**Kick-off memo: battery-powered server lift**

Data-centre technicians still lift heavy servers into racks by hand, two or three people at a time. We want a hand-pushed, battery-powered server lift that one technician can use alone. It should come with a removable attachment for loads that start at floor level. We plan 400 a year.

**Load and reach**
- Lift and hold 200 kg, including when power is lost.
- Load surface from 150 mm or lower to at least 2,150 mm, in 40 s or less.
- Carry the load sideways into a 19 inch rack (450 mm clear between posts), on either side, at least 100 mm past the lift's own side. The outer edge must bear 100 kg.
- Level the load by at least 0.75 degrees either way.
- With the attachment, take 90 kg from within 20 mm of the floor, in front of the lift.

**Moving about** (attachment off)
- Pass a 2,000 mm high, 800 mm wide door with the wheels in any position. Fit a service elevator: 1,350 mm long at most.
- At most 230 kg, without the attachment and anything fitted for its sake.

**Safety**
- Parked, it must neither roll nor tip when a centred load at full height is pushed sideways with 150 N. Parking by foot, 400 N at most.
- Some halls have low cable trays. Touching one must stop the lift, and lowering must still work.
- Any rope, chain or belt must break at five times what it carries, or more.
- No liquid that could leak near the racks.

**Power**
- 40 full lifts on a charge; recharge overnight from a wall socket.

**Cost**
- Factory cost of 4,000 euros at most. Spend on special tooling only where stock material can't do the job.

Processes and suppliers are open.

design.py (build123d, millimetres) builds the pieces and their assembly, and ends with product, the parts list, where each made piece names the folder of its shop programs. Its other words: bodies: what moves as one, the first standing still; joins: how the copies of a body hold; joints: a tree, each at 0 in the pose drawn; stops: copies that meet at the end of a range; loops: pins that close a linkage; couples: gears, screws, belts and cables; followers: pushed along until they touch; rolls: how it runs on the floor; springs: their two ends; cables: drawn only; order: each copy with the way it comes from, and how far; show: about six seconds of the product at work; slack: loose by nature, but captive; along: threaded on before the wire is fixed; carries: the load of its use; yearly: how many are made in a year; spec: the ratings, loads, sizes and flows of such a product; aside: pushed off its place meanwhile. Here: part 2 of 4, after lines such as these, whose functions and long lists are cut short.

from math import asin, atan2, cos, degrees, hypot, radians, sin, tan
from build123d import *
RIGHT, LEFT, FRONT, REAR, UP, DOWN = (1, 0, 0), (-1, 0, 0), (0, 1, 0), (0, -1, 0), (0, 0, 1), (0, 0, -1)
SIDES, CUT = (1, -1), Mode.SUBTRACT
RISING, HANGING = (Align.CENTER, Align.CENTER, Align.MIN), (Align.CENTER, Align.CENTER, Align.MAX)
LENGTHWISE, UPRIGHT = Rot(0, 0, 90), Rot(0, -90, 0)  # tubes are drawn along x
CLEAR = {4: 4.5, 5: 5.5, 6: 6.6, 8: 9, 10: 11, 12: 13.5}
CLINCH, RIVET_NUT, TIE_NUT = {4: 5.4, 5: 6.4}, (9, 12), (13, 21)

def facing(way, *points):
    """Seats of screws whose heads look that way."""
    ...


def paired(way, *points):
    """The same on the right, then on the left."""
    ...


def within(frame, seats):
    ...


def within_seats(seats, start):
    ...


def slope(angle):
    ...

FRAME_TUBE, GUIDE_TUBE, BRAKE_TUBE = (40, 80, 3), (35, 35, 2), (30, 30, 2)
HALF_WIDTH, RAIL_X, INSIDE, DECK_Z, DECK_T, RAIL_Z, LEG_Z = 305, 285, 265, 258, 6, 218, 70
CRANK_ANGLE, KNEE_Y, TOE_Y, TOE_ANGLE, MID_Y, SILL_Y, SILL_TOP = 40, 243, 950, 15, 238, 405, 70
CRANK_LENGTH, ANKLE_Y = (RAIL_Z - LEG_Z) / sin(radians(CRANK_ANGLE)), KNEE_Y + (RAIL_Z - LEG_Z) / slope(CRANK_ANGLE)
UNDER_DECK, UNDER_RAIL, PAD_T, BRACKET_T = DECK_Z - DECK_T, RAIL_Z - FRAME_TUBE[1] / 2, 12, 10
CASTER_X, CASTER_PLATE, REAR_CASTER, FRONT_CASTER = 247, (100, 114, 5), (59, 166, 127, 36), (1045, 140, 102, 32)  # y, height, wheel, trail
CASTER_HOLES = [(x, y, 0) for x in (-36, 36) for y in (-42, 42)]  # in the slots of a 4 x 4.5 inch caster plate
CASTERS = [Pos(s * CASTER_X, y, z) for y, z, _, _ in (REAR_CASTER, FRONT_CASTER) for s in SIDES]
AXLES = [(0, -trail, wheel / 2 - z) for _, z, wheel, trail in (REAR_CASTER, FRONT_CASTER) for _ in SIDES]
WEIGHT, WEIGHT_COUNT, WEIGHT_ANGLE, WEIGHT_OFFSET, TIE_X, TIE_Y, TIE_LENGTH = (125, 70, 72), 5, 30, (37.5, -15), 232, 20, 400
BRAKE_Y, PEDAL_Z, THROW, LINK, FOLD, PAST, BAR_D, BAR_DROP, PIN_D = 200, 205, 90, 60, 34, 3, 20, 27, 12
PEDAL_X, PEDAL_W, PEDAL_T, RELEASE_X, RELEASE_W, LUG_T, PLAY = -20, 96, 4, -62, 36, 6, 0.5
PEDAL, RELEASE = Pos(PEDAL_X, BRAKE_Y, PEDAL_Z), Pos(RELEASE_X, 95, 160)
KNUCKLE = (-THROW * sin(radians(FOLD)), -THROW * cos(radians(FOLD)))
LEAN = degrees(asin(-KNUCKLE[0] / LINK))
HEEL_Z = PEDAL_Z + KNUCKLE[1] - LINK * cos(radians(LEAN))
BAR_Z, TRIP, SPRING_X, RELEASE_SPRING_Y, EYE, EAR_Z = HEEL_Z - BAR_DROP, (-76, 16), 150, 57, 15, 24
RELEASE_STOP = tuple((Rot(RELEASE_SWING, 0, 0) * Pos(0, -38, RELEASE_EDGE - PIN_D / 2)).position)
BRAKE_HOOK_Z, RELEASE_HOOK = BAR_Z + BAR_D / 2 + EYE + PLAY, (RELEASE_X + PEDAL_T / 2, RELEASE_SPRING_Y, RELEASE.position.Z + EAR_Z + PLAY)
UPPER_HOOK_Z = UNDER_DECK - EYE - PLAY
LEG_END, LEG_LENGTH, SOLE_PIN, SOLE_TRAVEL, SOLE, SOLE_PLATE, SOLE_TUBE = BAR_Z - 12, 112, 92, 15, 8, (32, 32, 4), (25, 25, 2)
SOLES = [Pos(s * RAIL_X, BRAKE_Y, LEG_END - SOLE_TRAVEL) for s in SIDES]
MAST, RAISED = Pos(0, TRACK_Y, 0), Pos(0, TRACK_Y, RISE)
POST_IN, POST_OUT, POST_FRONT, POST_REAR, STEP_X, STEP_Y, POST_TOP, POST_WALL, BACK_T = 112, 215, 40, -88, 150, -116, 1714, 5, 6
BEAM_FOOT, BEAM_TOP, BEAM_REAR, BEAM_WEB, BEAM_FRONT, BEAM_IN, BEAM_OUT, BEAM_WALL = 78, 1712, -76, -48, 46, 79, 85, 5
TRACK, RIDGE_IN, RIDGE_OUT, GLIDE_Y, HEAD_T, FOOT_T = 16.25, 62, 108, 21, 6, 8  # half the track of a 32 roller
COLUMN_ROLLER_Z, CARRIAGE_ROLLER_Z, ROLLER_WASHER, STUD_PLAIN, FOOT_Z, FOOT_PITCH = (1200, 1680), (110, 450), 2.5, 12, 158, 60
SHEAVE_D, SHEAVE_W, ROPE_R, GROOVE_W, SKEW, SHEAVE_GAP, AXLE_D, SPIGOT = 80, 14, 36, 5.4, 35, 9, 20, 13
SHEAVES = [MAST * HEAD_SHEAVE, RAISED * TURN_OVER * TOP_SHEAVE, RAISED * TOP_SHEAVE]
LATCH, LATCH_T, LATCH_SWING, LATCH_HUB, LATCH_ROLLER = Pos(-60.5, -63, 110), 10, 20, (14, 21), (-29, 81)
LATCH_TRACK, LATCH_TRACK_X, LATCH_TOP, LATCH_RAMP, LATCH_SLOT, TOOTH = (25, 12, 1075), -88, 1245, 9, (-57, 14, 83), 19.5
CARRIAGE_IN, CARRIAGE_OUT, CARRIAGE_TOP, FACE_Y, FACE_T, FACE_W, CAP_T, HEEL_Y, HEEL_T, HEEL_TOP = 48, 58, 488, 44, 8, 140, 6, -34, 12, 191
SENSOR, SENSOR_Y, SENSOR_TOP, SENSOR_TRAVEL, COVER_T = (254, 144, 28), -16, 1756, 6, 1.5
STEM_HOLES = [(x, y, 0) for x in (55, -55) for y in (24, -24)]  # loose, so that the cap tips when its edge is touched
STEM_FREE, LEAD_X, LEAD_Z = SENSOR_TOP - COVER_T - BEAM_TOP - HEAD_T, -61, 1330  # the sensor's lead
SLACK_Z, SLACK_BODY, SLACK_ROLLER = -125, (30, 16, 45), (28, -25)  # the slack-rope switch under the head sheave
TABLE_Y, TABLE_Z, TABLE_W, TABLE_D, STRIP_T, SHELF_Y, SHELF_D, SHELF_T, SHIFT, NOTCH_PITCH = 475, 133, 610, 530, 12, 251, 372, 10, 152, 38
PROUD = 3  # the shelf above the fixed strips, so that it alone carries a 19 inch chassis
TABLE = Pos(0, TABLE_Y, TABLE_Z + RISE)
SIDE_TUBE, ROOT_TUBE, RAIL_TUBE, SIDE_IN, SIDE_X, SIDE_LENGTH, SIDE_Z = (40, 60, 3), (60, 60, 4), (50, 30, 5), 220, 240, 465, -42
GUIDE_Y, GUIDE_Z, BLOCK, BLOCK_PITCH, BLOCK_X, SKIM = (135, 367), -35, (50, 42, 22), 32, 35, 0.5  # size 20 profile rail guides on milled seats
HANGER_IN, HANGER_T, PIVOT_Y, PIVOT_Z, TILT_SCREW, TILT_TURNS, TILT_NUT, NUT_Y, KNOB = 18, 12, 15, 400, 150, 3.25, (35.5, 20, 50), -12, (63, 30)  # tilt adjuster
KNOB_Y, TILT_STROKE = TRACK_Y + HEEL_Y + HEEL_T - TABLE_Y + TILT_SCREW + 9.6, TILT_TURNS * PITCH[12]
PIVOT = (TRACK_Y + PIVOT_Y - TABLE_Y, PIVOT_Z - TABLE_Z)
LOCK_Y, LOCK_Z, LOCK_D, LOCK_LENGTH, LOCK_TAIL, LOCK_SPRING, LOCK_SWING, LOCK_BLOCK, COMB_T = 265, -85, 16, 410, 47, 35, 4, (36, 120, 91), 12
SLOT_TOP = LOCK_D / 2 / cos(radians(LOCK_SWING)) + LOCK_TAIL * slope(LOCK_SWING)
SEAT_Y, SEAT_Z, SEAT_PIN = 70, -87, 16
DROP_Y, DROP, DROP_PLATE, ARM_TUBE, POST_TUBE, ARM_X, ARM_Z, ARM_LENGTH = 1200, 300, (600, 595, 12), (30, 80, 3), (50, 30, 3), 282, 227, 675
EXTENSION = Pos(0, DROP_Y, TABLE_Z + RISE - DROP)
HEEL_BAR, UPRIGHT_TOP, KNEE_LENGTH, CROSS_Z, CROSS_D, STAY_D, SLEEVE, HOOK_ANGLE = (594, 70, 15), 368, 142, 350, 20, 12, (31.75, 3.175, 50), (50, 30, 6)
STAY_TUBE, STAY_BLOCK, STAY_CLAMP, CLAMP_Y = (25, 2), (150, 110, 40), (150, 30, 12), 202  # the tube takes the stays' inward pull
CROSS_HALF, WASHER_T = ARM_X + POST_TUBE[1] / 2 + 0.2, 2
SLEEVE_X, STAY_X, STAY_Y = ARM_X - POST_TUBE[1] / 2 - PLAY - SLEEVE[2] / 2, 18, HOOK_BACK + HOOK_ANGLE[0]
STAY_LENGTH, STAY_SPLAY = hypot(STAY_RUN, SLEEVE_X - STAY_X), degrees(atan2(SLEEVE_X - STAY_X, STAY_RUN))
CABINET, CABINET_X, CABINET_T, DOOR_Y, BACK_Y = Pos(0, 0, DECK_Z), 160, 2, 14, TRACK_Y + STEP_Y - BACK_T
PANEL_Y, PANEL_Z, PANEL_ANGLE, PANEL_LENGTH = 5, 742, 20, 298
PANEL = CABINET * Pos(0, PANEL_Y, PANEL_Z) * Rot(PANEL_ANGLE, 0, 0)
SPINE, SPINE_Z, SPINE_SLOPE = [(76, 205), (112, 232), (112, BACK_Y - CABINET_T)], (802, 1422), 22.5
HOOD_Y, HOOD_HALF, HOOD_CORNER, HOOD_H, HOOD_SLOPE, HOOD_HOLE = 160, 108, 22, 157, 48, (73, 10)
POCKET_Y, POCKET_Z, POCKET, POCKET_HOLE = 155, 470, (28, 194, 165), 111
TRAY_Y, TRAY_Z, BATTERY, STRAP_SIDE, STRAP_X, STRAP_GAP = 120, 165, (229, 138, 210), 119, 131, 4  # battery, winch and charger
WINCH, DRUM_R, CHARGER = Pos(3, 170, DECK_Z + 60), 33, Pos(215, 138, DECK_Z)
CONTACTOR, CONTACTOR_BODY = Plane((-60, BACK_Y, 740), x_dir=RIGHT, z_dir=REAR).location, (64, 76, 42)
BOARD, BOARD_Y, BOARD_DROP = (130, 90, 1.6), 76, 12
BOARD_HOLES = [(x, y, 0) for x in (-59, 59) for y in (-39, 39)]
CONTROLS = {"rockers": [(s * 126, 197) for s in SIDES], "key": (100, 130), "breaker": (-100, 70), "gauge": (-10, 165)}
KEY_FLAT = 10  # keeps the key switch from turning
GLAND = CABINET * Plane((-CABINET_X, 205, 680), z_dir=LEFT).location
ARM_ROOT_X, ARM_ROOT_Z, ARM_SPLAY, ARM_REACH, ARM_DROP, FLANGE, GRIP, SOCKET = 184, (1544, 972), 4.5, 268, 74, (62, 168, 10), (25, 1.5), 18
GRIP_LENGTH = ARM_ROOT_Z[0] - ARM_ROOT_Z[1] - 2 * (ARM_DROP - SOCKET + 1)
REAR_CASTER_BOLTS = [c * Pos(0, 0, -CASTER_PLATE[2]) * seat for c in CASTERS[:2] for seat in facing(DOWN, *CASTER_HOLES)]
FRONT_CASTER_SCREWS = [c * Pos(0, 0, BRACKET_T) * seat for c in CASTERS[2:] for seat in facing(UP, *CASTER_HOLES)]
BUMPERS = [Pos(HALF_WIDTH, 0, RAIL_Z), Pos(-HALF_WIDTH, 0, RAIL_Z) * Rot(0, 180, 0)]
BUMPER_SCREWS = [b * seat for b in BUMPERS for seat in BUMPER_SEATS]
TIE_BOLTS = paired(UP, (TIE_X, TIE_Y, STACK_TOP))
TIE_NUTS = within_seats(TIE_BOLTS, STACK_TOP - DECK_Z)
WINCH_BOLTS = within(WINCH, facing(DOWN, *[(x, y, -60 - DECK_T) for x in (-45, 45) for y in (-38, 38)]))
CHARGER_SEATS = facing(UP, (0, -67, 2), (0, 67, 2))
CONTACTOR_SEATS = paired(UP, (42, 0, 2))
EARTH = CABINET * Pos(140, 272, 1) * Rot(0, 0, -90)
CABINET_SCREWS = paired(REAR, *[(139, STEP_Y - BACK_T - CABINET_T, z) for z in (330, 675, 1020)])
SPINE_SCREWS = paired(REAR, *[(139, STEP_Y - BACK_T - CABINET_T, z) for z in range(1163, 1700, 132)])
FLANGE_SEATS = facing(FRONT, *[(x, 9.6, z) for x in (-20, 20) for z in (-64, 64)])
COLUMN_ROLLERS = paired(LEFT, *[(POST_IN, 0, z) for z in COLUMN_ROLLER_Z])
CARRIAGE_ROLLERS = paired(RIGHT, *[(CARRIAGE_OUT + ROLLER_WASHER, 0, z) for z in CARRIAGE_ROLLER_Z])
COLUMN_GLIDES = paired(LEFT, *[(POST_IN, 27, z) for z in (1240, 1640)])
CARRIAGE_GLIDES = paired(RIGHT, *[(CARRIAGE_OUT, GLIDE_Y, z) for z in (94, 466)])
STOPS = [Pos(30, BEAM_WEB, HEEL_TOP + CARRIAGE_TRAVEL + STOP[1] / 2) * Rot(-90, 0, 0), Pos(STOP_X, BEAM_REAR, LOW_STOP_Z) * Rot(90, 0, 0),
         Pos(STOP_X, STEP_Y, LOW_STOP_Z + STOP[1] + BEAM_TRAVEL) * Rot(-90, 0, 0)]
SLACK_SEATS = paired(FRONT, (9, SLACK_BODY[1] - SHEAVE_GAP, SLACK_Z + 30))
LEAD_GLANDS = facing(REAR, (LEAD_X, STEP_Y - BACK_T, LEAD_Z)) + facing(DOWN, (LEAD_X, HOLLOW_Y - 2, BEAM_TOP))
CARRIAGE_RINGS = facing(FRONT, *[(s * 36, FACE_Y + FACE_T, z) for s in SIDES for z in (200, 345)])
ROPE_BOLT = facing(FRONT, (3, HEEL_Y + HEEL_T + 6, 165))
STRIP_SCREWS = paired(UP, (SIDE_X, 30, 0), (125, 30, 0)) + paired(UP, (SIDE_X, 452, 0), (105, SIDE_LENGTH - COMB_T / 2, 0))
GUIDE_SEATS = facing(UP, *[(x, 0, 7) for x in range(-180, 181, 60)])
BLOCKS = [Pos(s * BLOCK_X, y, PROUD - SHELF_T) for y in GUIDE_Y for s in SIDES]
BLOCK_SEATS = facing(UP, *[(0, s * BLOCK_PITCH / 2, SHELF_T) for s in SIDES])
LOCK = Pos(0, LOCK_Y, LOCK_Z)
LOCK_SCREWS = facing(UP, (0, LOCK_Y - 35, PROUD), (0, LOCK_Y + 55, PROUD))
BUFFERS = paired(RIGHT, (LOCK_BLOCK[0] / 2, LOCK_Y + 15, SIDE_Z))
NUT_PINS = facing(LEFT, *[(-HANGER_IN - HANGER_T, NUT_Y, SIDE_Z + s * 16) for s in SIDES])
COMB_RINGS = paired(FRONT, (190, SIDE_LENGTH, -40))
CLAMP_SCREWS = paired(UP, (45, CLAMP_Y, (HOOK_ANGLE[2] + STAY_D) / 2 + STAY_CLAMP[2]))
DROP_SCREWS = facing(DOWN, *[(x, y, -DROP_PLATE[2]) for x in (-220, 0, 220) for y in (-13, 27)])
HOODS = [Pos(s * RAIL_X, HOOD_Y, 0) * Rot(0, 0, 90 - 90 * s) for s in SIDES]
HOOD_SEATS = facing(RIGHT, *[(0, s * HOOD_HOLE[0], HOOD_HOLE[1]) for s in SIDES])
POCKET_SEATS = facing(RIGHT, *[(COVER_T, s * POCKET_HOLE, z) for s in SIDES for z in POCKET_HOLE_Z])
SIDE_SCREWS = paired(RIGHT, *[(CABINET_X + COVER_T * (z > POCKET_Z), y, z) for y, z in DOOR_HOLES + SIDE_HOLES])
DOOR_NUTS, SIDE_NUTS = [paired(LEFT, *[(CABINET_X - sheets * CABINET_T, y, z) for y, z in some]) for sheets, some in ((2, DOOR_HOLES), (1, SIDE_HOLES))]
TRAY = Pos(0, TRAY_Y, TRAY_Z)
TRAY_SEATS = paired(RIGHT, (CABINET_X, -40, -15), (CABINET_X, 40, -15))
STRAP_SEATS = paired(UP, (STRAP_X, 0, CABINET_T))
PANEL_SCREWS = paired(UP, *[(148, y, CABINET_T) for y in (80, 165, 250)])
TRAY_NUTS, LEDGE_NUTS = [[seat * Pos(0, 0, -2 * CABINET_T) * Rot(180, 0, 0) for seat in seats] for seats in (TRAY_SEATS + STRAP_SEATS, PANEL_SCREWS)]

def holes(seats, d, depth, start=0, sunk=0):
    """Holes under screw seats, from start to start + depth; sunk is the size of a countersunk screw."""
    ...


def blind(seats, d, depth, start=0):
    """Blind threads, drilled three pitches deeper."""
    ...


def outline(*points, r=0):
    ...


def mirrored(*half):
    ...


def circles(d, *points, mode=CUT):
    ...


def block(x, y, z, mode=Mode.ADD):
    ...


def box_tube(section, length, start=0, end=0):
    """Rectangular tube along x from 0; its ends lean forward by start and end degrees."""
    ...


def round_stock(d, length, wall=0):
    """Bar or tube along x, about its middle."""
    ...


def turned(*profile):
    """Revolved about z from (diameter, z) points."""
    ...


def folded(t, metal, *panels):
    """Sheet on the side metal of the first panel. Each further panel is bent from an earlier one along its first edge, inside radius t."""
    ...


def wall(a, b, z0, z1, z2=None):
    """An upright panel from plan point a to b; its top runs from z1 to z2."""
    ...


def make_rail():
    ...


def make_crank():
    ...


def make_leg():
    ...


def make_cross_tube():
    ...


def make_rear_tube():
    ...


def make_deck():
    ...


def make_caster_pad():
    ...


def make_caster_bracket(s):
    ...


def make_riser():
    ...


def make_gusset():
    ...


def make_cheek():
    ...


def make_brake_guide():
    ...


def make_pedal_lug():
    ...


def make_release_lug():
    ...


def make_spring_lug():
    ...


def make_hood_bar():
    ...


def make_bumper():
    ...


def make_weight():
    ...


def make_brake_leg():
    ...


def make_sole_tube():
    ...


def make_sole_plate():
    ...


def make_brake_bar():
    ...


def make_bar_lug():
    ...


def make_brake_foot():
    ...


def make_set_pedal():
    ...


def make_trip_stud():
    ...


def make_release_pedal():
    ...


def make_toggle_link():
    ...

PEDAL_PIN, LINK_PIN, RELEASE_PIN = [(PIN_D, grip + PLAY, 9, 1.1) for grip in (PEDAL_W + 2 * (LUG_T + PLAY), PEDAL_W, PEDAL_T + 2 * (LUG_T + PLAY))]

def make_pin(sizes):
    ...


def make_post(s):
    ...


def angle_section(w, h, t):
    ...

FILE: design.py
# Carriage weldment
def make_carriage_side():
    z, edge = LATCH.position.Z, HEEL_Y + HEEL_T
    steps = [(HEEL_Y, z + 36), (edge, z + 36), (edge, z), (edge + 8, z), (edge + 8, BEAM_FOOT)]  # room for the latch, and the step that shuts it
    with BuildPart() as p:
        with BuildSketch(Plane.YZ):
            outline((FACE_Y, BEAM_FOOT), (FACE_Y, CARRIAGE_TOP - CAP_T), (HEEL_Y, CARRIAGE_TOP - CAP_T), *steps)
            circles(12, *[(0, z) for z in CARRIAGE_ROLLER_Z])
            circles(16, (PIVOT_Y, PIVOT_Z))
        extrude(amount=CARRIAGE_OUT - CARRIAGE_IN)
        holes(within(Pos(-CARRIAGE_IN, 0, 0), CARRIAGE_GLIDES[:2]), 8, 10)
    return p.part


def make_carriage_face():
    with BuildPart() as p:
        block((-FACE_W / 2, FACE_W / 2), (FACE_Y, FACE_Y + FACE_T), (132, CARRIAGE_TOP - CAP_T))
        holes(CARRIAGE_RINGS, 6, FACE_T)
    return p.part


def make_carriage_cap():
    with BuildPart() as p:
        with BuildSketch():
            outline(*mirrored((CARRIAGE_OUT, -6), (CARRIAGE_OUT, 30), (FACE_W / 2, 38), (FACE_W / 2, FACE_Y + FACE_T)))
            with Locations((0, FACE_Y - 9)):
                RectangleRounded(72, 18, 3, mode=CUT)  # takes the extension's hook
        extrude(amount=-CAP_T)
    return p.part


def make_heel():
    with BuildPart() as p:
        block((-CARRIAGE_IN, CARRIAGE_IN), (HEEL_Y, HEEL_Y + HEEL_T), (BEAM_FOOT, HEEL_TOP))
        block((-CARRIAGE_OUT, CARRIAGE_OUT), (HEEL_Y, HEEL_Y + HEEL_T), (LATCH.position.Z, LATCH.position.Z + TOOTH))
        holes(ROPE_BOLT, 10, 20)
    return p.part


# Platform
def make_hanger():
    (y, z), top, low = PIVOT, -STRIP_T, -STRIP_T - ROOT_TUBE[1]
    with BuildPart() as p:
        with BuildSketch(Plane.YZ):
            outline((y - 19, z + 20), (y - 19, low + 14), (-22, low + 14), (-8, low - 4), (64, low - 4), (64, top), (y + 23, top), (y + 23, z - 30), (y + 19, z + 20), r=6)
            circles(22.3, PIVOT)
        extrude(amount=HANGER_T / 2, both=True)
        holes(NUT_PINS, 8, 2 * (HANGER_IN + HANGER_T))
    return p.part


def make_hanger_sleeve():
    return round_stock(22, 2 * (CARRIAGE_IN - PLAY), 3)


def make_tilt_nut():
    with BuildPart() as p:
        with Locations((0, NUT_Y, SIDE_Z)):
            Box(*TILT_NUT)
        holes(facing(FRONT, (0, NUT_Y + TILT_NUT[1] / 2, SIDE_Z)), 12, TILT_NUT[1])
        holes(NUT_PINS, 8, 2 * (HANGER_IN + HANGER_T))
    return p.part


ROOT_LENGTH = SIDE_IN - HANGER_IN - HANGER_T


def make_root_tube():
    with BuildPart() as p:
        add(box_tube(ROOT_TUBE, ROOT_LENGTH))
        holes(facing(UP, (ROOT_LENGTH / 2, 0, ROOT_TUBE[1] / 2)) + facing(REAR, (ROOT_LENGTH / 2, -ROOT_TUBE[0] / 2, 0)), RIVET_NUT[0], 6)
    return p.part


def make_side_tube():
    with BuildPart() as p:
        add(box_tube(SIDE_TUBE, SIDE_LENGTH))
        holes(within((Pos(SIDE_X, 0, SIDE_Z) * LENGTHWISE).inverse(), STRIP_SCREWS), RIVET_NUT[0], 18)
    return p.part


def make_rail_tube():
    with BuildPart() as p:
        add(box_tube(RAIL_TUBE, 2 * SIDE_IN))
        split(bisect_by=Plane.XY.offset(RAIL_TUBE[1] / 2 - SKIM), keep=Keep.BOTTOM)
        holes(within(Pos(SIDE_IN, 0, RAIL_TUBE[1] / 2), GUIDE_SEATS), 5, 13)
    return p.part


def make_comb():
    with BuildPart() as p:
        with BuildSketch(Plane.XZ):
            outline(*mirrored((SIDE_IN, -STRIP_T), (SIDE_IN, -66), (190, LOCK_Z - 3)))
            with Locations((0, LOCK_Z - 5.25)), GridLocations(NOTCH_PITCH, 0, 2 * SHIFT // NOTCH_PITCH + 1, 1):
                SlotCenterToCenter(10, LOCK_D + 0.5, rotation=90, mode=CUT)
        extrude(amount=COMB_T)
        blind(within(Pos(0, -SIDE_LENGTH, 0), STRIP_SCREWS[5::2]), 6, 15, start=STRIP_T)
        holes(within(Pos(0, -SIDE_LENGTH, 0), COMB_RINGS), 6, COMB_T)
    return p.part


def make_seat():
    top = -STRIP_T - SIDE_TUBE[1] - SEAT_Z
    with BuildPart() as p:
        with BuildSketch(Plane.YZ):
            outline((-40, top), (30, top), (30, -17), (-20, -17))
            with Locations((20.25, 0)):
                SlotCenterToCenter(40, SEAT_PIN + 0.5, mode=CUT)
            Polygon((8, -7.4), (31, -12.2), (31, 12.2), (8, 7.4), align=None, mode=CUT)  # catches the pins of an extension that stands on the floor
        extrude(amount=5, both=True)
    return p.part


def make_rear_strip():
    with BuildPart() as p:
        with BuildSketch():
            outline(*mirrored((TABLE_W / 2, 0), (TABLE_W / 2, SHELF_Y - SHELF_D / 2 - 1)), r=2)
        extrude(amount=-STRIP_T)
        holes(STRIP_SCREWS[:4], CLEAR[6], STRIP_T, sunk=6)
    return p.part


def make_front_strip():
    edge = SHELF_Y + SHELF_D / 2 + 1
    with BuildPart() as p:
        with BuildSketch():
            outline(*mirrored((TABLE_W / 2, 0), (TABLE_W / 2, 42), (225, 42), (145, TABLE_D - edge)), r=2)
        extrude(amount=-STRIP_T)
        holes(within(Pos(0, -edge, 0), STRIP_SCREWS[4:]), CLEAR[6], STRIP_T, sunk=6)
    return p.part


def make_shelf():  # passes between the posts of a 19 inch rack, 450 apart
    own = Pos(0, -SHELF_Y, -PROUD)
    with BuildPart() as p:
        with BuildSketch():
            RectangleRounded(TABLE_W, SHELF_D, 3)
        extrude(amount=-SHELF_T)
        holes([own * at * seat for at in BLOCKS for seat in BLOCK_SEATS], CLEAR[5], SHELF_T, sunk=5)
        holes(within(own, LOCK_SCREWS), CLEAR[6], SHELF_T, sunk=6)
    return p.part

def make_lock_block():
    (w, d, h), top = LOCK_BLOCK, PROUD - SHELF_T - LOCK_Z
    with BuildPart() as p:
        block((-w / 2, w / 2), (-LOCK_TAIL - 3, d - LOCK_TAIL - 3), (top - h, top))
        block((-LOCK_D / 2 - 0.25, LOCK_D / 2 + 0.25), (-d, d), (-h, SLOT_TOP), CUT)
        holes(facing(RIGHT, (w / 2, 0, 0)) + within(LOCK.inverse(), BUFFERS[:1]), 6, w)
        holes(facing(DOWN, (0, -LOCK_SPRING, SLOT_TOP)), 12, 25)
        blind(within(LOCK.inverse(), LOCK_SCREWS), 6, 13, start=SHELF_T)
    return p.part


def make_lock_lever():
    with BuildPart() as p:
        with Locations((LOCK_LENGTH / 2 - LOCK_TAIL, 0, 0)):
            add(round_stock(LOCK_D, LOCK_LENGTH))
        holes(facing(FRONT, (0, LOCK_D / 2, 0)), 6.2, LOCK_D)
    return p.part


def make_lock_grip():
    return round_stock(LOCK_D + 5.5, 90, 3)


# Drop extension
def make_drop_plate():
    with BuildPart() as p:
        with BuildSketch():
            with Locations((0, DROP_PLATE[1] / 2 - 30)):
                RectangleRounded(*DROP_PLATE[:2], 8)
        extrude(amount=-DROP_PLATE[2])
        holes(DROP_SCREWS, CLEAR[10], DROP_PLATE[2], sunk=10)
    return p.part

def make_drop_bar():
    with BuildPart() as p:
        with Locations((0, 7, 0)):
            Box(*HEEL_BAR, align=RISING)
        holes(DROP_SCREWS, 10, 30)
    return p.part


def make_upright():
    with BuildPart() as p:
        add(box_tube(POST_TUBE, UPRIGHT_TOP - HEEL_BAR[2]))
        holes(facing(UP, (CROSS_Z - HEEL_BAR[2], 0, POST_TUBE[1] / 2)), CROSS_D + 0.3, POST_TUBE[1])
        holes(facing(UP, (42, 0, POST_TUBE[1] / 2)), RIVET_NUT[0], POST_TUBE[1])
    return p.part


def make_knee():
    return box_tube(POST_TUBE, KNEE_LENGTH)


def make_drop_arm():
    with BuildPart() as p:
        add(box_tube(ARM_TUBE, ARM_LENGTH))
        holes(facing(FRONT, (TABLE_Y + SEAT_Y - (DROP_Y - POST_TUBE[0] / 2 - ARM_LENGTH), ARM_TUBE[0] / 2, SEAT_Z + DROP - ARM_Z)), SEAT_PIN + 0.2, ARM_TUBE[0])
    return p.part


def make_seat_pin():
    return round_stock(SEAT_PIN, 58)


def make_cross_bar():
    with BuildPart() as p:
        add(round_stock(CROSS_D, 2 * CROSS_HALF))
        blind(paired(RIGHT, (CROSS_HALF, 0, 0)), 8, 18)
    return p.part


def make_stay_sleeve():
    return round_stock(SLEEVE[0], SLEEVE[2], SLEEVE[1])


def make_stay_tube():
    return round_stock(STAY_TUBE[0], 2 * SLEEVE_X + SLEEVE[2], STAY_TUBE[1])


def make_stay_block():
    with BuildPart() as p:
        with Locations((0, CLAMP_Y + (STAY_BLOCK[1] - STAY_CLAMP[1]) / 2, (HOOK_ANGLE[2] - STAY_D) / 2)):
            Box(*STAY_BLOCK, align=HANGING)
        blind(CLAMP_SCREWS, 8, 18, start=STAY_CLAMP[2] + STAY_D)
    return p.part


def make_stay_clamp():
    with BuildPart() as p:
        with Locations((0, CLAMP_Y, (HOOK_ANGLE[2] + STAY_D) / 2)):
            Box(*STAY_CLAMP, align=RISING)
        holes(CLAMP_SCREWS, CLEAR[8], STAY_CLAMP[2])
    return p.part


def make_stay():
    with BuildPart() as p:
        add(round_stock(STAY_D, STAY_LENGTH + 20))
        for s in SIDES:
            split(bisect_by=Plane((s * STAY_LENGTH / 2, 0, 0), z_dir=(-s, -s * slope(STAY_SPLAY), 0)))
    return p.part


def make_hook():
    with BuildPart() as p:
        with BuildSketch(Plane.YZ):
            angle_section(*HOOK_ANGLE)
        extrude(amount=30, both=True)
    return p.part


# Cabinet, covers and handles
def panel_height(y):
    return PANEL_Z + (y - PANEL_Y) * slope(PANEL_ANGLE)


def make_cabinet_side(s):
    x, ledge, own = s * CABINET_X, s * (CABINET_X - 21), CABINET.inverse()
    side = [(34, 0), (100, 0), (100, 125), (240, 125), (240, 0), (BACK_Y, 0), (BACK_Y, panel_height(BACK_Y)), (34, panel_height(34))]
    top = [(a, y, panel_height(y)) for a, y in ((x, 62), (x, 262), (ledge, 262), (ledge, 62))]
    with BuildPart() as p:
        add(folded(CABINET_T, (-s, 0, 0), [(x, *q) for q in side], top, wall((x, BACK_Y), (s * 128, BACK_Y), 0, 820)))
        holes(within(own * MAST, CABINET_SCREWS) + SIDE_SCREWS + within(TRAY, TRAY_SEATS), CLEAR[5], 5)
        holes(SIDE_NUTS, CLINCH[5], CABINET_T)
        holes(within(own * PANEL, LEDGE_NUTS), CLINCH[4], CABINET_T)
        holes([own * GLAND], 16.3, 5)
    return p.part


def make_door():
    x, top = CABINET_X - CABINET_T, panel_height(DOOR_Y) - 1
    plan = [(140, DOOR_Y), (x, 32), (x, 58)]
    with BuildPart() as p:
        add(folded(CABINET_T, FRONT, wall((-140, DOOR_Y), plan[0], 0, top), *[wall((s * a[0], a[1]), (s * b[0], b[1]), 0, top) for s in SIDES for a, b in zip(plan, plan[1:])]))
        holes(DOOR_NUTS, CLINCH[5], CABINET_T)
    return p.part


def make_panel():
    notch = [(x + 2, (y - 2 - PANEL_Y) / cos(radians(PANEL_ANGLE))) for x, y in SPINE[:2]]
    with BuildPart() as p:
        with BuildSketch():
            outline(*mirrored((140, 0), (CABINET_X + 3, 26), (CABINET_X + 3, PANEL_LENGTH), (SPINE[2][0] + 3, PANEL_LENGTH), *notch[::-1]), r=5)
            with Locations(*CONTROLS["rockers"]):
                Rectangle(22, 37, mode=CUT)
            with Locations(CONTROLS["gauge"]):
                Rectangle(36, 22, mode=CUT)
            circles(22.3, CONTROLS["key"])
            with Locations(Vector(CONTROLS["key"]) + (0, KEY_FLAT + 2.15)):
                Rectangle(20, 4)
            circles(12.3, CONTROLS["breaker"])
            circles(7.1, *[(x, BOARD_Y + y) for x, y, _ in BOARD_HOLES])
        extrude(amount=CABINET_T)
        holes(PANEL_SCREWS, CLEAR[4], CABINET_T)
    return p.part


def make_spine_cover():  # its sides stand square to the column
    (low, high), (x0, y0) = SPINE_Z, SPINE[0]
    roof = [(x, y, high + (y - y0) * slope(SPINE_SLOPE)) for x, y in SPINE]
    panels = [wall((-x0, y0), (x0, y0), low, high), [(3 - x0, y0, high), (x0 - 3, y0, high), *roof[1:], *[(-x, y, z) for x, y, z in roof[:0:-1]]]]
    for s in SIDES:
        panels += [wall((s * a[0], a[1]), (s * b[0], b[1]), low, a[2] - 4, b[2] - 4) for a, b in zip(roof, roof[1:])]
        panels.append(wall((s * roof[2][0], roof[2][1]), (s * STEP_X, roof[2][1]), low + 48, roof[2][2] - 6))
    with BuildPart() as p:
        add(folded(CABINET_T, FRONT, *panels))
        holes(within(CABINET.inverse() * MAST, SPINE_SCREWS), CLEAR[5], 3)
    return p.part


def make_hood():
    y, depth = HOOD_HALF - HOOD_CORNER, RAIL_X - CABINET_X - COVER_T
    roof = [(-x, b, HOOD_H + x * slope(HOOD_SLOPE)) for x, b in ((0, y), (HOOD_CORNER, HOOD_HALF), (depth, HOOD_HALF))]
    panels = [wall((0, -y), (0, y), 0, HOOD_H), [(0, 2 - y, HOOD_H), (0, y - 2, HOOD_H), *roof[1:], *[(a, -b, z) for a, b, z in roof[:0:-1]]]]
    panels += [wall((a[0], s * a[1]), (b[0], s * b[1]), 0, a[2] - 4, b[2] - 4) for s in SIDES for a, b in zip(roof, roof[1:])]
    with BuildPart() as p:
        add(folded(COVER_T, LEFT, *panels))
        holes(HOOD_SEATS, CLEAR[5], COVER_T)
    return p.part


def make_pocket():  # folded sheet with square corners
    x, y, h = POCKET[0], POCKET[1] / 2, POCKET[2]
    face = [(-y, 0), (y, 0), (y, h), (40, h), (30, h - 45), (-30, h - 45), (-40, h), (-y, h)]
    panels = [[(x, *q) for q in face], [(x, 3.5 - y, 0), (x, y - 3.5, 0), (0.5, y - 3.5, 0), (0.5, 3.5 - y, 0)]]
    for s in SIDES:
        panels += [wall((x, s * y), (COVER_T, s * y), 3.5, h), wall((COVER_T, s * y), (COVER_T, s * (POCKET_HOLE + 9)), 3.5, h)]
    with BuildPart() as p:
        add(folded(COVER_T, LEFT, *panels))
        holes(POCKET_SEATS, CLEAR[5], COVER_T)
    return p.part


def bent_strip(t, metal, half, points):
    """A strip along x-z points, from y = -half to half; the middle panel stays flat."""
    panels = [[(a[0], -half, a[1]), (a[0], half, a[1]), (b[0], half, b[1]), (b[0], -half, b[1])] for a, b in zip(points, points[1:])]
    middle = len(panels) // 2
    return folded(t, metal, *panels[middle:], *[panel[::-1] for panel in panels[:middle][::-1]])


def make_tray():
    x, y, half = CABINET_X - CABINET_T, BATTERY[1] / 2 + 3, BATTERY[0] / 2
    flanges = [[(s * x, -55, 0), (s * x, 55, 0), (s * x, 55, -25), (s * x, -55, -25)] for s in SIDES]
    lips = [[(-half, s * y, 0), (half, s * y, 0), (half, s * y, 15), (-half, s * y, 15)] for s in SIDES]
    with BuildPart() as p:
        add(folded(CABINET_T, DOWN, [(x, y, 0), (-x, y, 0), (-x, -y, 0), (x, -y, 0)], *lips, *flanges))
        holes(TRAY_NUTS, CLINCH[5], CABINET_T)
    return p.part


def make_strap():
    x, t = STRAP_SIDE, CABINET_T
    with BuildPart() as p:
        add(bent_strip(t, DOWN, 20, mirrored((STRAP_X + 11, t), (x, t), (x, BATTERY[2] + STRAP_GAP + t))))
        holes(STRAP_SEATS, CLEAR[5], t)
    return p.part


ARM_R, ARM_BORE, ELBOW_R, ARM_SAG = 18, 22, 23, 32
ARM_OUTSIDE, ARM_INSIDE = [(8, 29.5, 54, 0), (11, 26.5, 46, 0), (15, 25, 41.5, 0), (22, 24, 39, -1)], [(0, 22, 42, 0), (22, 18, 33, -1)]  # y, half width, half height, z
SOCKET_SEAT = Plane((0, ARM_REACH, -ARM_DROP), z_dir=DOWN).location
SET_SCREW = facing(RIGHT, (GRIP[0] / 2 + 5, ARM_REACH, SOCKET / 2 - ARM_DROP))[0]  # holds the tube


def arm_shape(sections, r):
    """Tapers from these oval sections to a round elbow, and ends at the socket."""
    elbow = ARM_REACH - ELBOW_R
    with BuildPart() as p:
        for y, a, b, z in [*sections, (elbow, r, r, -ARM_SAG)]:
            with BuildSketch(Plane((0, y, z), x_dir=UP, z_dir=FRONT)):
                Ellipse(b, a)
        loft(ruled=True)
        with BuildSketch(Plane((0, elbow, -ARM_SAG), x_dir=UP, z_dir=FRONT)):
            Circle(r)
        revolve(axis=Axis((0, elbow, -ARM_SAG - ELBOW_R), LEFT), revolution_arc=90)
        with Locations(SOCKET_SEAT):
            Cylinder(r, ARM_DROP - ARM_SAG - ELBOW_R, align=HANGING)
    return p.part


def arm_casting():
    (w, h, t), outside, inside = FLANGE, arm_shape(ARM_OUTSIDE, ARM_R), arm_shape(ARM_INSIDE, ARM_BORE / 2)
    with BuildPart() as p:
        with BuildSketch(Plane.XZ):
            SlotOverall(h, w, rotation=90)
        extrude(amount=-t)
        with BuildSketch():
            outline((-w, 0), (w, 0), (w, t - w * slope(2)), (0, t), (-w, t - w * slope(2)))
        extrude(amount=h, both=True, mode=Mode.INTERSECT)
        add(outside)
        add(inside, mode=CUT)
    return p.part


def make_handle_arm():
    casting, r = arm_casting(), GRIP[0] / 2 + 0.1
    with BuildPart() as p:
        add(casting)
        holes(FLANGE_SEATS, CLEAR[6], FLANGE[2], sunk=6)
        holes([SOCKET_SEAT], 2 * r, SOCKET)
        holes([SET_SCREW], 5, 10, start=-2)
        with Locations(SOCKET_SEAT * Pos(0, 0, -SOCKET)):
            Cone(0, r, r / slope(59), align=HANGING, mode=CUT)
    return p.part


def make_grip():
    return round_stock(GRIP[0], GRIP_LENGTH, GRIP[1])


def make_controller():
    with BuildPart() as p:
        with BuildSketch():
            Rectangle(*BOARD[:2])
            circles(4.3, *BOARD_HOLES)
        extrude(amount=BOARD[2])
    return p.part


def make_spring(outer, wire, length):
    return turned((outer - 2 * wire, 0), (outer, 0), (outer, length), (outer - 2 * wire, length))


BRAKE_SPRING, RELEASE_SPRING = (16, 1.8, UPPER_HOOK_Z - BRAKE_HOOK_Z), (15, 1.4, UPPER_HOOK_Z - RELEASE_HOOK[2])
SENSOR_SPRING, LEVER_SPRING, SOLE_SPRING = (14, 1, STEM_FREE), (11, 1.6, SLOT_TOP + 25 - LOCK_D / 2), (20, 3.5, SOLE_TRAVEL + SOLE_PIN - 5)


# Bought parts
def screw(kind, d, length):
    flats = {4: 2.5, 5: 3, 6: 4, 8: 5, 10: 6, 12: 10}[d]
    head = {"button": {4: 7.6, 5: 9.5, 6: 10.5, 8: 14}, "cap": {5: 8.5, 6: 10, 8: 13}}.get(kind, {}).get(d, 0)
    profile = {"button": [(d, 0), (head, 0), (head, 0.08 * d), (0.9 * head, 0.22 * d), (0.5 * head, 0.55 * d)], "cap": [(d, 0), (head, 0), (head, d)],
               "sunk": [(d, -0.62 * d), (2.24 * d, 0)], "hex": [(d, 0)]}[kind]
    top = profile[-1][1]
    with BuildPart() as p:
        add(turned((0, -length), (d, -length), *profile, (0, top)))
        with BuildSketch(Plane.XY.offset(top)):
            RegularPolygon({8: 13, 10: 16, 12: 18}[d] / 2 if kind == "hex" else flats / 2, 6, major_radius=False)
        extrude(amount=0.64 * d if kind == "hex" else -0.35 * d, mode=Mode.ADD if kind == "hex" else CUT)
    return p.part


def ring(bore, outside, z0, z1):
    return turned((bore, z0), (outside, z0), (outside, z1), (bore, z1))


def make_nut(d, flats, height, collar=0):
    with BuildPart() as p:
        with BuildSketch():
            RegularPolygon(flats / 2, 6, major_radius=False)
            Circle(d / 2, mode=CUT)
        extrude(amount=height)
        if collar:
            add(ring(d, flats - 1, height, height + collar))
    return p.part


def make_clinch_nut(d):
    return turned((d, -0.9), (CLINCH[d], -0.9), (CLINCH[d], 0), (CLINCH[d] + 2.4, 0), (CLINCH[d] + 2.4, 2), (d, 2))


def make_clip(groove, outside, t):
    with BuildPart() as p:
        add(ring(groove, outside, 0, t))
        block((0, outside), (-0.4 * groove, 0.4 * groove), (0, t), CUT)
    return p.part


def make_caster_plate(lock):
    with BuildPart() as p:
        with BuildSketch():
            RectangleRounded(*CASTER_PLATE[:2], 8)
            circles(CLEAR[8], *CASTER_HOLES)
        extrude(amount=-CASTER_PLATE[2])
        add(turned((0, -5), (66, -5), (66, -11), (18, -11), (18, -20.2), (28, -20.2), (28, -24), (0, -24)))
        if lock:
            block((-92, -50), (-9, 9), (-14, 0))
            with Locations((-106, 0, -8)):
                Torus(15, 1.6)
    return p.part


def make_caster_fork(_, height, wheel, trail):
    z = wheel / 2 - height
    with BuildPart() as p:
        add(ring(18.2, 68, -20, -11.1))
        for x in (28, -32):
            with BuildSketch(Plane.YZ.offset(x)):
                outline((19, -14), (-24, -14), (-trail - 16, z + 4), (-trail - 10, z - 14), (10 - trail, z - 14), (19, -40), r=4)
            extrude(amount=4)
        with Locations((0, -trail, z)):
            add(round_stock(12, 88))
        for x in (32, -40):
            with BuildSketch(Plane((x, -trail, z), z_dir=RIGHT)):
                RegularPolygon(9.5, 6, major_radius=False)
            extrude(amount=8)
    return p.part


def make_wheel(d):
    return turned(*[(a, s * z) for s in SIDES for a, z in [(12.1, 27.8), (28, 27.8), (30, 14), (d - 42, 14), (d - 38, 24), (d - 30, 24)][::s]])


def make_tyre(d):
    with BuildPart() as p:
        add(ring(d - 30, d, -25.5, 25.5))
        fillet(edges().filter_by(GeomType.CIRCLE).group_by(SortBy.RADIUS)[-1], 12)
    return p.part


def make_roller_stud(d, length, width):  # KR cam follower
    return turned((0, -length), (d, -length), *[(k * d, z) for k, z in ((1, 0), (1.75, 0), (1.75, 0.5), (1.25, 0.5), (1.25, width + 0.7), (1.75, width + 0.7), (1.75, width + 1.2), (0, width + 1.2))])


def make_spring_pin(d, length):
    return ring(0.6 * d, d, -length, 0)


def make_tilt_screw():
    with BuildPart() as p:
        with BuildSketch(Plane.XY.offset(10)):
            Circle(KNOB[0] / 2)
            with PolarLocations(KNOB[0] / 2 + 3, 7):
                Circle(9, mode=CUT)
            fillet(vertices(), 3)
        extrude(amount=KNOB[1] - 10)
        add(turned((0, -TILT_SCREW), (12, -TILT_SCREW), (12, 0), (26, 0), (26, 10), (0, 10)))
    return p.part


def make_cap_nut():
    with BuildPart() as p:
        add(make_nut(12, 18, 9.6))
        add(turned((12, 9.6), (17, 9.6), (17, 15.5), (14.7, 19.8), (8.5, 22.9), (0, 24), (0, 14.4), (12, 14.4)))
    return p.part


def make_limit_switch():
    return turned((0, -16), (12, -16), (12, 0), (18, 0), (18, 24), (6.1, 24), (6.1, 6), (0, 6))


def make_roller_plunger():
    axle = BEAM_REAR - STEP_Y - 5
    with BuildPart() as p:
        add(turned((0, 9), (6, 9), (6, axle), (0, axle)))
        with Locations((0, 0, axle)):
            add(round_stock(10, 4))
    return p.part

def make_slack_switch():
    with BuildPart() as p:
        with Locations((0, SLACK_BODY[1] / 2 - SHEAVE_GAP, SLACK_Z - 5)):
            Box(*SLACK_BODY, align=RISING)
        holes(SLACK_SEATS, CLEAR[4], SLACK_BODY[1])
        holes(facing(FRONT, (0, SLACK_BODY[1] - SHEAVE_GAP, SLACK_Z)), 6.1, 10)
    return p.part


def make_slack_lever():  # the taut rope holds its roller back
    face = SLACK_BODY[1] - SHEAVE_GAP
    with BuildPart() as p:
        with BuildSketch(Plane.XZ.offset(-face - 0.1)):
            SlotCenterPoint(Vector(SLACK_ROLLER) / 2, SLACK_ROLLER, 10)
        extrude(amount=-2)
        for d, length, (x, z) in ((6, 10, (0, 0)), (18, 14, SLACK_ROLLER)):
            with Locations(*facing(FRONT, (x, face + 0.1, z))):
                Cylinder(d / 2, length, align=HANGING)
    return p.part


def make_contactor():
    w, h, d = CONTACTOR_BODY
    with BuildPart() as p:
        Box(100, 30, 2, align=RISING)
        Box(w, h, d, align=RISING)
        with Locations(*[Pos(s * 18, 0, 24) * LENGTHWISE for s in SIDES]):
            add(round_stock(6, h + 20))
        holes(CONTACTOR_SEATS, CLEAR[5], 2)
    return p.part

def make_tie_bolt():
    with BuildPart() as p:
        add(turned((0, -TIE_LENGTH), (10, -TIE_LENGTH), (10, 0), (24, 0), (24, 3), (20, 5), (0, 5)))
        with BuildSketch(Plane.XY.offset(5)):
            RegularPolygon(3, 6, major_radius=False)
        extrude(amount=-4, mode=CUT)
    return p.part


def make_earth_lug():
    with BuildPart() as p:
        add(ring(5.3, 10, -1, 0))
        block((4, 18), (-2.5, 2.5), (-1, 0))
    return p.part


def make_winch():
    with BuildPart() as p:
        block((-56, 56), (-46, 46), (-60, -50))
        for x in (-56, 41):
            block((x, x + 15), (-46, 46), (-50, 46))
        for d, length, x in ((80, 195, -153), (100, 80, 96)):
            with Locations((x, 0, 0)):
                add(round_stock(d, length))
        add(round_stock(20.1, 104), mode=CUT)
        holes(within(WINCH.inverse(), WINCH_BOLTS), 8, 14, start=DECK_T)
    return p.part


def make_drum():
    return turned(*[(d, s * z) for s in SIDES for d, z in [(0, 51), (20, 51), (20, 40.8), (94, 40.8), (94, 37), (2 * DRUM_R - 5, 37)][::s]])


def make_battery():  # group 22NF case
    with BuildPart() as p:
        Box(*BATTERY, align=RISING)
        with Locations(*[(s * 85, -45, BATTERY[2]) for s in SIDES]):
            Cylinder(8, 8, align=RISING)
    return p.part


def make_charger():
    with BuildPart() as p:
        Box(80, 150, 2, align=RISING)
        Box(80, 116, 58, align=RISING)
        holes(CHARGER_SEATS, CLEAR[5], 2)
    return p.part


def make_panel_unit(w, d, depth, rocker=False):
    """Snaps into a w x d opening."""
    with BuildPart() as p:
        Box(w, d, depth, align=HANGING)
        Box(w + 3, d + 6, 2.5, align=RISING)
        block((-w / 2 - 0.6, w / 2 + 0.6), (-5, 5), (-CABINET_T - 2, -CABINET_T))
        if rocker:
            with BuildSketch(Plane.YZ):
                outline((-17, 2), (17, 2), (17, 10), (0, 6), (-17, 10))
            extrude(amount=9, both=True)
    return p.part


def make_key_switch():
    with BuildPart() as p:
        add(turned((0, -45), (20, -45), (20, -16), (22, -16), (22, 0), (30, 0), (28, 8), (0, 8)))
        block((-11, 11), (KEY_FLAT, 12), (-16, 0), CUT)
        with BuildSketch(Plane.YZ):
            outline((-4, 7), (4, 7), (12, 20), (8, 32), (-8, 32), (-12, 20), r=2)
        extrude(amount=1.5, both=True)
    return p.part


def make_breaker():
    return turned((0, -40), (28, -40), (28, -CABINET_T), (12, -CABINET_T), (12, 6), (8, 6), (8, 11), (0, 11))


def make_tie_ring():
    with BuildPart() as p:
        add(turned((0, -10), (6, -10), (6, 0), (14, 0), (14, 6), (11, 8), (0, 8)))
        with Locations((0, -12, 4)):
            Torus(12.5, 1.8)
    return p.part


def make_rope_eye():
    with BuildPart() as p:
        add(ring(10.2, 22, 0, 6))
        block((-4.5, 4.5), (8, 50), (0, 6))
    return p.part


GUIDE_RAIL = mirrored((10, 0), (10, 7), (8, 9), (8, 10.5), (10, 12.5), (10, 15.5))


def make_guide_rail():
    with BuildPart() as p:
        with BuildSketch(Plane.YZ):
            outline(*GUIDE_RAIL)
        extrude(amount=SIDE_IN - 1, both=True)
        holes(GUIDE_SEATS, 6, 7)
        holes(GUIDE_SEATS, 9.5, 9, start=-9)
    return p.part


def make_guide_block():
    with BuildPart() as p:
        Box(*BLOCK, align=HANGING)
        with BuildSketch(Plane((0, 0, GUIDE_Z + SHELF_T - PROUD), x_dir=FRONT, z_dir=RIGHT)):
            outline(*GUIDE_RAIL)
            offset(amount=0.05, kind=Kind.INTERSECTION)
        extrude(amount=BLOCK[0], both=True, mode=CUT)
        holes(BLOCK_SEATS, 5, 8, start=SHELF_T)
    return p.part


def make_plug():  # NEMA 5-15P, lying on its side
    with BuildPart() as p:
        block((-11, 11), (0, 45), (0, 32))
        fillet(edges().filter_by(Axis.Y), 4)
        with Locations(*[(-5, 45 + 8, 16 + s * 6.35) for s in SIDES]):
            Box(6.35, 16, 1.5)
        with Locations(Pos(6.9, 45, 16) * Rot(-90, 0, 0)):
            Cylinder(4.75 / 2, 21, align=RISING)
    return p.part


def copies(piece, places, frame=Location()):
    return [frame * place * piece for place in places]


def both(x, y, z, turn=Location()):
    return [Pos(s * x, y, z) * turn for s in SIDES]


def flipped(x, y, z, turn=Rot(0, 180, 0)):
    """The left copy is the right one turned over."""
    return [Pos(x, y, z), Pos(-x, y, z) * turn]


CROSSWISE, AXIAL = Rot(0, 90, 0), Rot(-90, 0, 0)
PEDAL_SEAT, *LINK_SEATS = within(PEDAL, facing(LEFT, (-PLAY - LUG_T, 0, 0), (0, *KNUCKLE), (0, 0, HEEL_Z - PEDAL_Z)))
RELEASE_SEATS = within(RELEASE * Pos(-PLAY - LUG_T, 0, 0), facing(LEFT, (0, 0, 0), RELEASE_STOP))
HANGER_SEAT = RAISED * facing(LEFT, (-CARRIAGE_OUT, PIVOT_Y, PIVOT_Z))[0]
WHEELS = [c * Pos(axle) * CROSSWISE for c, axle in zip(CASTERS, AXLES)]
ROLLERS = within(MAST, COLUMN_ROLLERS) + within(RAISED, CARRIAGE_ROLLERS)
STOP_PLACES = [RAISED * STOPS[0], RAISED * STOPS[1], MAST * STOPS[2]]
STUD_NUTS = [seat * Pos(0, 0, CARRIAGE_IN - CARRIAGE_OUT - ROLLER_WASHER) * Rot(180, 0, 0) for seat in ROLLERS[4:]]
GLIDES = within(MAST, COLUMN_GLIDES) + within(RAISED, CARRIAGE_GLIDES)
LATCH_STUD = RAISED * LATCH * facing(LEFT, (0, *LATCH_ROLLER))[0]
SLACK_LEVER = SHEAVES[0] * Pos(0, 0, SLACK_Z)
GLANDS = [MAST * LEAD_GLANDS[0], RAISED * LEAD_GLANDS[1]]
BONDS = [EARTH, *[MAST * seat * Pos(0, 0, 1) for seat in CABINET_SCREWS[::3]]]  # on the deck and on both sides of the cabinet
STEMS = within(RAISED * Pos(0, SENSOR_Y, SENSOR_TOP - COVER_T), facing(UP, *STEM_HOLES))
SWITCH = RAISED * Pos(0, SENSOR_Y, BEAM_TOP + HEAD_T)
TILT_SEAT = TABLE * Pos(0, KNOB_Y, SIDE_Z) * AXIAL
TIE_RINGS = [Plane(seat.position, x_dir=Vector(UP).cross(Plane(seat).z_dir), z_dir=Plane(seat).z_dir).location for seat in within(RAISED, CARRIAGE_RINGS)
             + within(TABLE, paired(REAR, (SIDE_IN - ROOT_LENGTH / 2, 0, SIDE_Z))) + within(EXTENSION, paired(RIGHT, (ARM_X + POST_TUBE[1] / 2, 0, HEEL_BAR[2] + 42)))
             + within(TABLE, COMB_RINGS)]
RIVET_NUTS = within_seats(BUMPER_SCREWS, 5) + within(TABLE, within_seats(STRIP_SCREWS[:4] + STRIP_SCREWS[4::2], STRIP_T)) + TIE_RINGS[4:8]
FUSE = CABINET * TRAY * Pos(-55, 0, BATTERY[2] + STRAP_GAP + CABINET_T)
ON_PANEL = {name: [PANEL * Pos(x, y, CABINET_T) for x, y in (at if name == "rockers" else [at])] for name, at in CONTROLS.items()}
PLUG = CABINET * Pos(-CABINET_X - 13, POCKET_Y - 50, POCKET_Z + COVER_T)

if __name__ == "__main__":
    gusset_y = TOE_Y + (FRONT_CASTER[1] - LEG_Z) * slope(TOE_ANGLE) + BRACKET_T / cos(radians(TOE_ANGLE))
    assembly = Compound(children=[
        *copies(make_rail(), both(RAIL_X, 0, RAIL_Z, LENGTHWISE)),  # Rail
        *copies(make_crank(), both(RAIL_X, KNEE_Y, RAIL_Z, LENGTHWISE * Rot(0, CRANK_ANGLE, 0))),  # Crank tube
        *copies(make_leg(), both(RAIL_X, ANKLE_Y, LEG_Z, LENGTHWISE)),  # Leg
        Pos(-INSIDE, TIE_Y, RAIL_Z) * make_rear_tube(),  # Rear tube-1
        *copies(make_cross_tube(), [Pos(-INSIDE, MID_Y, RAIL_Z - DECK_T), Pos(-INSIDE, SILL_Y, SILL_TOP - FRAME_TUBE[0] / 2) * Rot(90, 0, 0)]),  # Cross tube
        CABINET * make_deck(),  # Deck-1
        *copies(make_caster_pad(), flipped(CASTER_X, REAR_CASTER[0], UNDER_RAIL - PAD_T / 2)),  # Caster pad
        CASTERS[2] * make_caster_bracket(1),  # Right bracket-1
        CASTERS[3] * make_caster_bracket(-1),  # Left bracket-1
        *copies(make_riser(), [Pos(s * RAIL_X, TOE_Y, LEG_Z) * Rot(-TOE_ANGLE, 0, 0) * Pos(0, BRACKET_T / 2, 0) * Rot(0, 0, 90 - 90 * s) for s in SIDES]),  # Riser
        *copies(make_gusset(), both(HALF_WIDTH - LUG_T / 2, gusset_y, FRONT_CASTER[1])),  # Gusset
        *copies(make_cheek(), [Pos(POST_OUT, 0, 0), Pos(-POST_OUT - 8, 0, 0)], MAST),  # Cheek
        *copies(make_brake_guide(), both(RAIL_X, BRAKE_Y, UNDER_RAIL, CROSSWISE)),  # Brake guide
        *copies(make_pedal_lug(), [Pos(x, 0, 0) for x in (-PLAY - LUG_T, PEDAL_W + PLAY)], PEDAL),  # Pedal lug
        *copies(make_release_lug(), [Pos(x, 0, 0) for x in (-PLAY - LUG_T, PEDAL_T + PLAY)], RELEASE),  # Release lug
        *copies(make_spring_lug(), [*both(SPRING_X, BRAKE_Y, UNDER_DECK, Rot(180, 0, 0)), Pos(*RELEASE_HOOK[:2], UNDER_DECK) * Rot(180, 0, 90), *both(SPRING_X, BRAKE_Y, BAR_Z + BAR_D / 2)]),  # Spring lug
        *copies(make_hood_bar(), HOODS, CABINET),  # Hood bar
        *copies(make_caster_plate(False), CASTERS[:2]),  # Rear caster plate
        *copies(make_caster_fork(*REAR_CASTER), CASTERS[:2]),  # Rear caster fork
        *copies(make_wheel(REAR_CASTER[2]), WHEELS[:2]),  # Rear wheel
        *copies(make_tyre(REAR_CASTER[2]), WHEELS[:2]),  # Rear tyre
        *copies(make_caster_plate(True), [CASTERS[2], CASTERS[3] * Rot(0, 0, 180)]),  # Front caster plate
        *copies(make_caster_fork(*FRONT_CASTER), CASTERS[2:]),  # Front caster fork
        *copies(make_wheel(FRONT_CASTER[2]), WHEELS[2:]),  # Front wheel
        *copies(make_tyre(FRONT_CASTER[2]), WHEELS[2:]),  # Front tyre
        *copies(screw("hex", 8, 16), REAR_CASTER_BOLTS),  # Caster bolt
        *copies(screw("sunk", 8, 25), FRONT_CASTER_SCREWS),  # Caster screw
        *copies(make_nut(8, 13, 6.8, 2.4), [seat * Pos(0, 0, -BRACKET_T - CASTER_PLATE[2]) * Rot(180, 0, 0) for seat in FRONT_CASTER_SCREWS]),  # Caster nut
        *copies(make_bumper(), BUMPERS),  # Bumper
        *copies(screw("button", 6, 16), BUMPER_SCREWS),  # Bumper screw
        *copies(ring(6, RIVET_NUT[0], -RIVET_NUT[1], 0), RIVET_NUTS),  # Rivet nut
        *copies(turned((0, 0), (20, 0), (17, -5), (0, -5)), both(RAIL_X, 490, LEG_Z + FRAME_TUBE[1] / 2, Rot(180, 0, 0))),  # Leg pad
        *copies(make_weight(), [Pos(s * TIE_X, TIE_Y, DECK_Z + (k + 0.5) * WEIGHT[2]) * Rot(0, 0, -s * WEIGHT_ANGLE) * Rot(0, 90 - 90 * s, 0) for s in SIDES for k in range(WEIGHT_COUNT)]),  # Counterweight
        *copies(make_tie_bolt(), TIE_BOLTS),  # Tie bolt
        *copies(ring(10, TIE_NUT[0], -TIE_NUT[1], 0), TIE_NUTS),  # Tie nut
        Pos(0, BRAKE_Y, BAR_Z) * make_brake_bar(),  # Brake bar-1
        *copies(make_brake_leg(), both(RAIL_X, BRAKE_Y, LEG_END, UPRIGHT)),  # Brake leg
        *copies(make_sole_tube(), [at * UPRIGHT for at in SOLES]),  # Sole tube
        *copies(make_sole_plate(), SOLES),  # Sole plate
        *copies(make_brake_foot(), within_seats(SOLES, SOLE_PLATE[2])),  # Brake foot
        *copies(make_spring(*SOLE_SPRING), SOLES),  # Sole spring
        *copies(ring(10.5, 20, 0, 2), within_seats(SOLES, -SOLE_SPRING[2])),  # Sole washer
        *copies(make_spring_pin(6, BRAKE_TUBE[0]), both(RAIL_X, BRAKE_Y + BRAKE_TUBE[0] / 2, LEG_END + SOLE_PIN, AXIAL)),  # Sole pin
        *copies(make_bar_lug(), [Pos(PEDAL_X + x, BRAKE_Y, BAR_Z + BAR_DROP / 2) for x in (0, PEDAL_W - PEDAL_T)]),  # Bar lug
        PEDAL * make_set_pedal(),  # Set pedal-1
        PEDAL * Pos(PEDAL_T - 25, *TRIP) * make_trip_stud(),  # Trip stud-1
        RELEASE * make_release_pedal(),  # Release pedal-1

        Pos(PEDAL_X, BRAKE_Y, HEEL_Z) * Rot(LEAN, 0, 0) * make_toggle_link(),  # Toggle link-1
        PEDAL_SEAT * make_pin(PEDAL_PIN),  # Pedal pin-1
        *copies(make_pin(LINK_PIN), LINK_SEATS),  # Link pin
        *copies(make_pin(RELEASE_PIN), RELEASE_SEATS),  # Release pin
        *copies(make_clip(9, 18.5, 1.1), [seat * Pos(0, 0, -pin[1] - pin[3]) for seat, pin in zip((PEDAL_SEAT, *LINK_SEATS, *RELEASE_SEATS), (PEDAL_PIN, LINK_PIN, LINK_PIN, RELEASE_PIN, RELEASE_PIN))]),  # Pedal clip
        *copies(make_spring(*BRAKE_SPRING), both(SPRING_X, BRAKE_Y, BRAKE_HOOK_Z, LENGTHWISE)),  # Brake spring
        Pos(RELEASE_HOOK) * make_spring(*RELEASE_SPRING),  # Release spring-1
        MAST * make_post(1),  # Right post-1
        MAST * make_post(-1),  # Left post-1
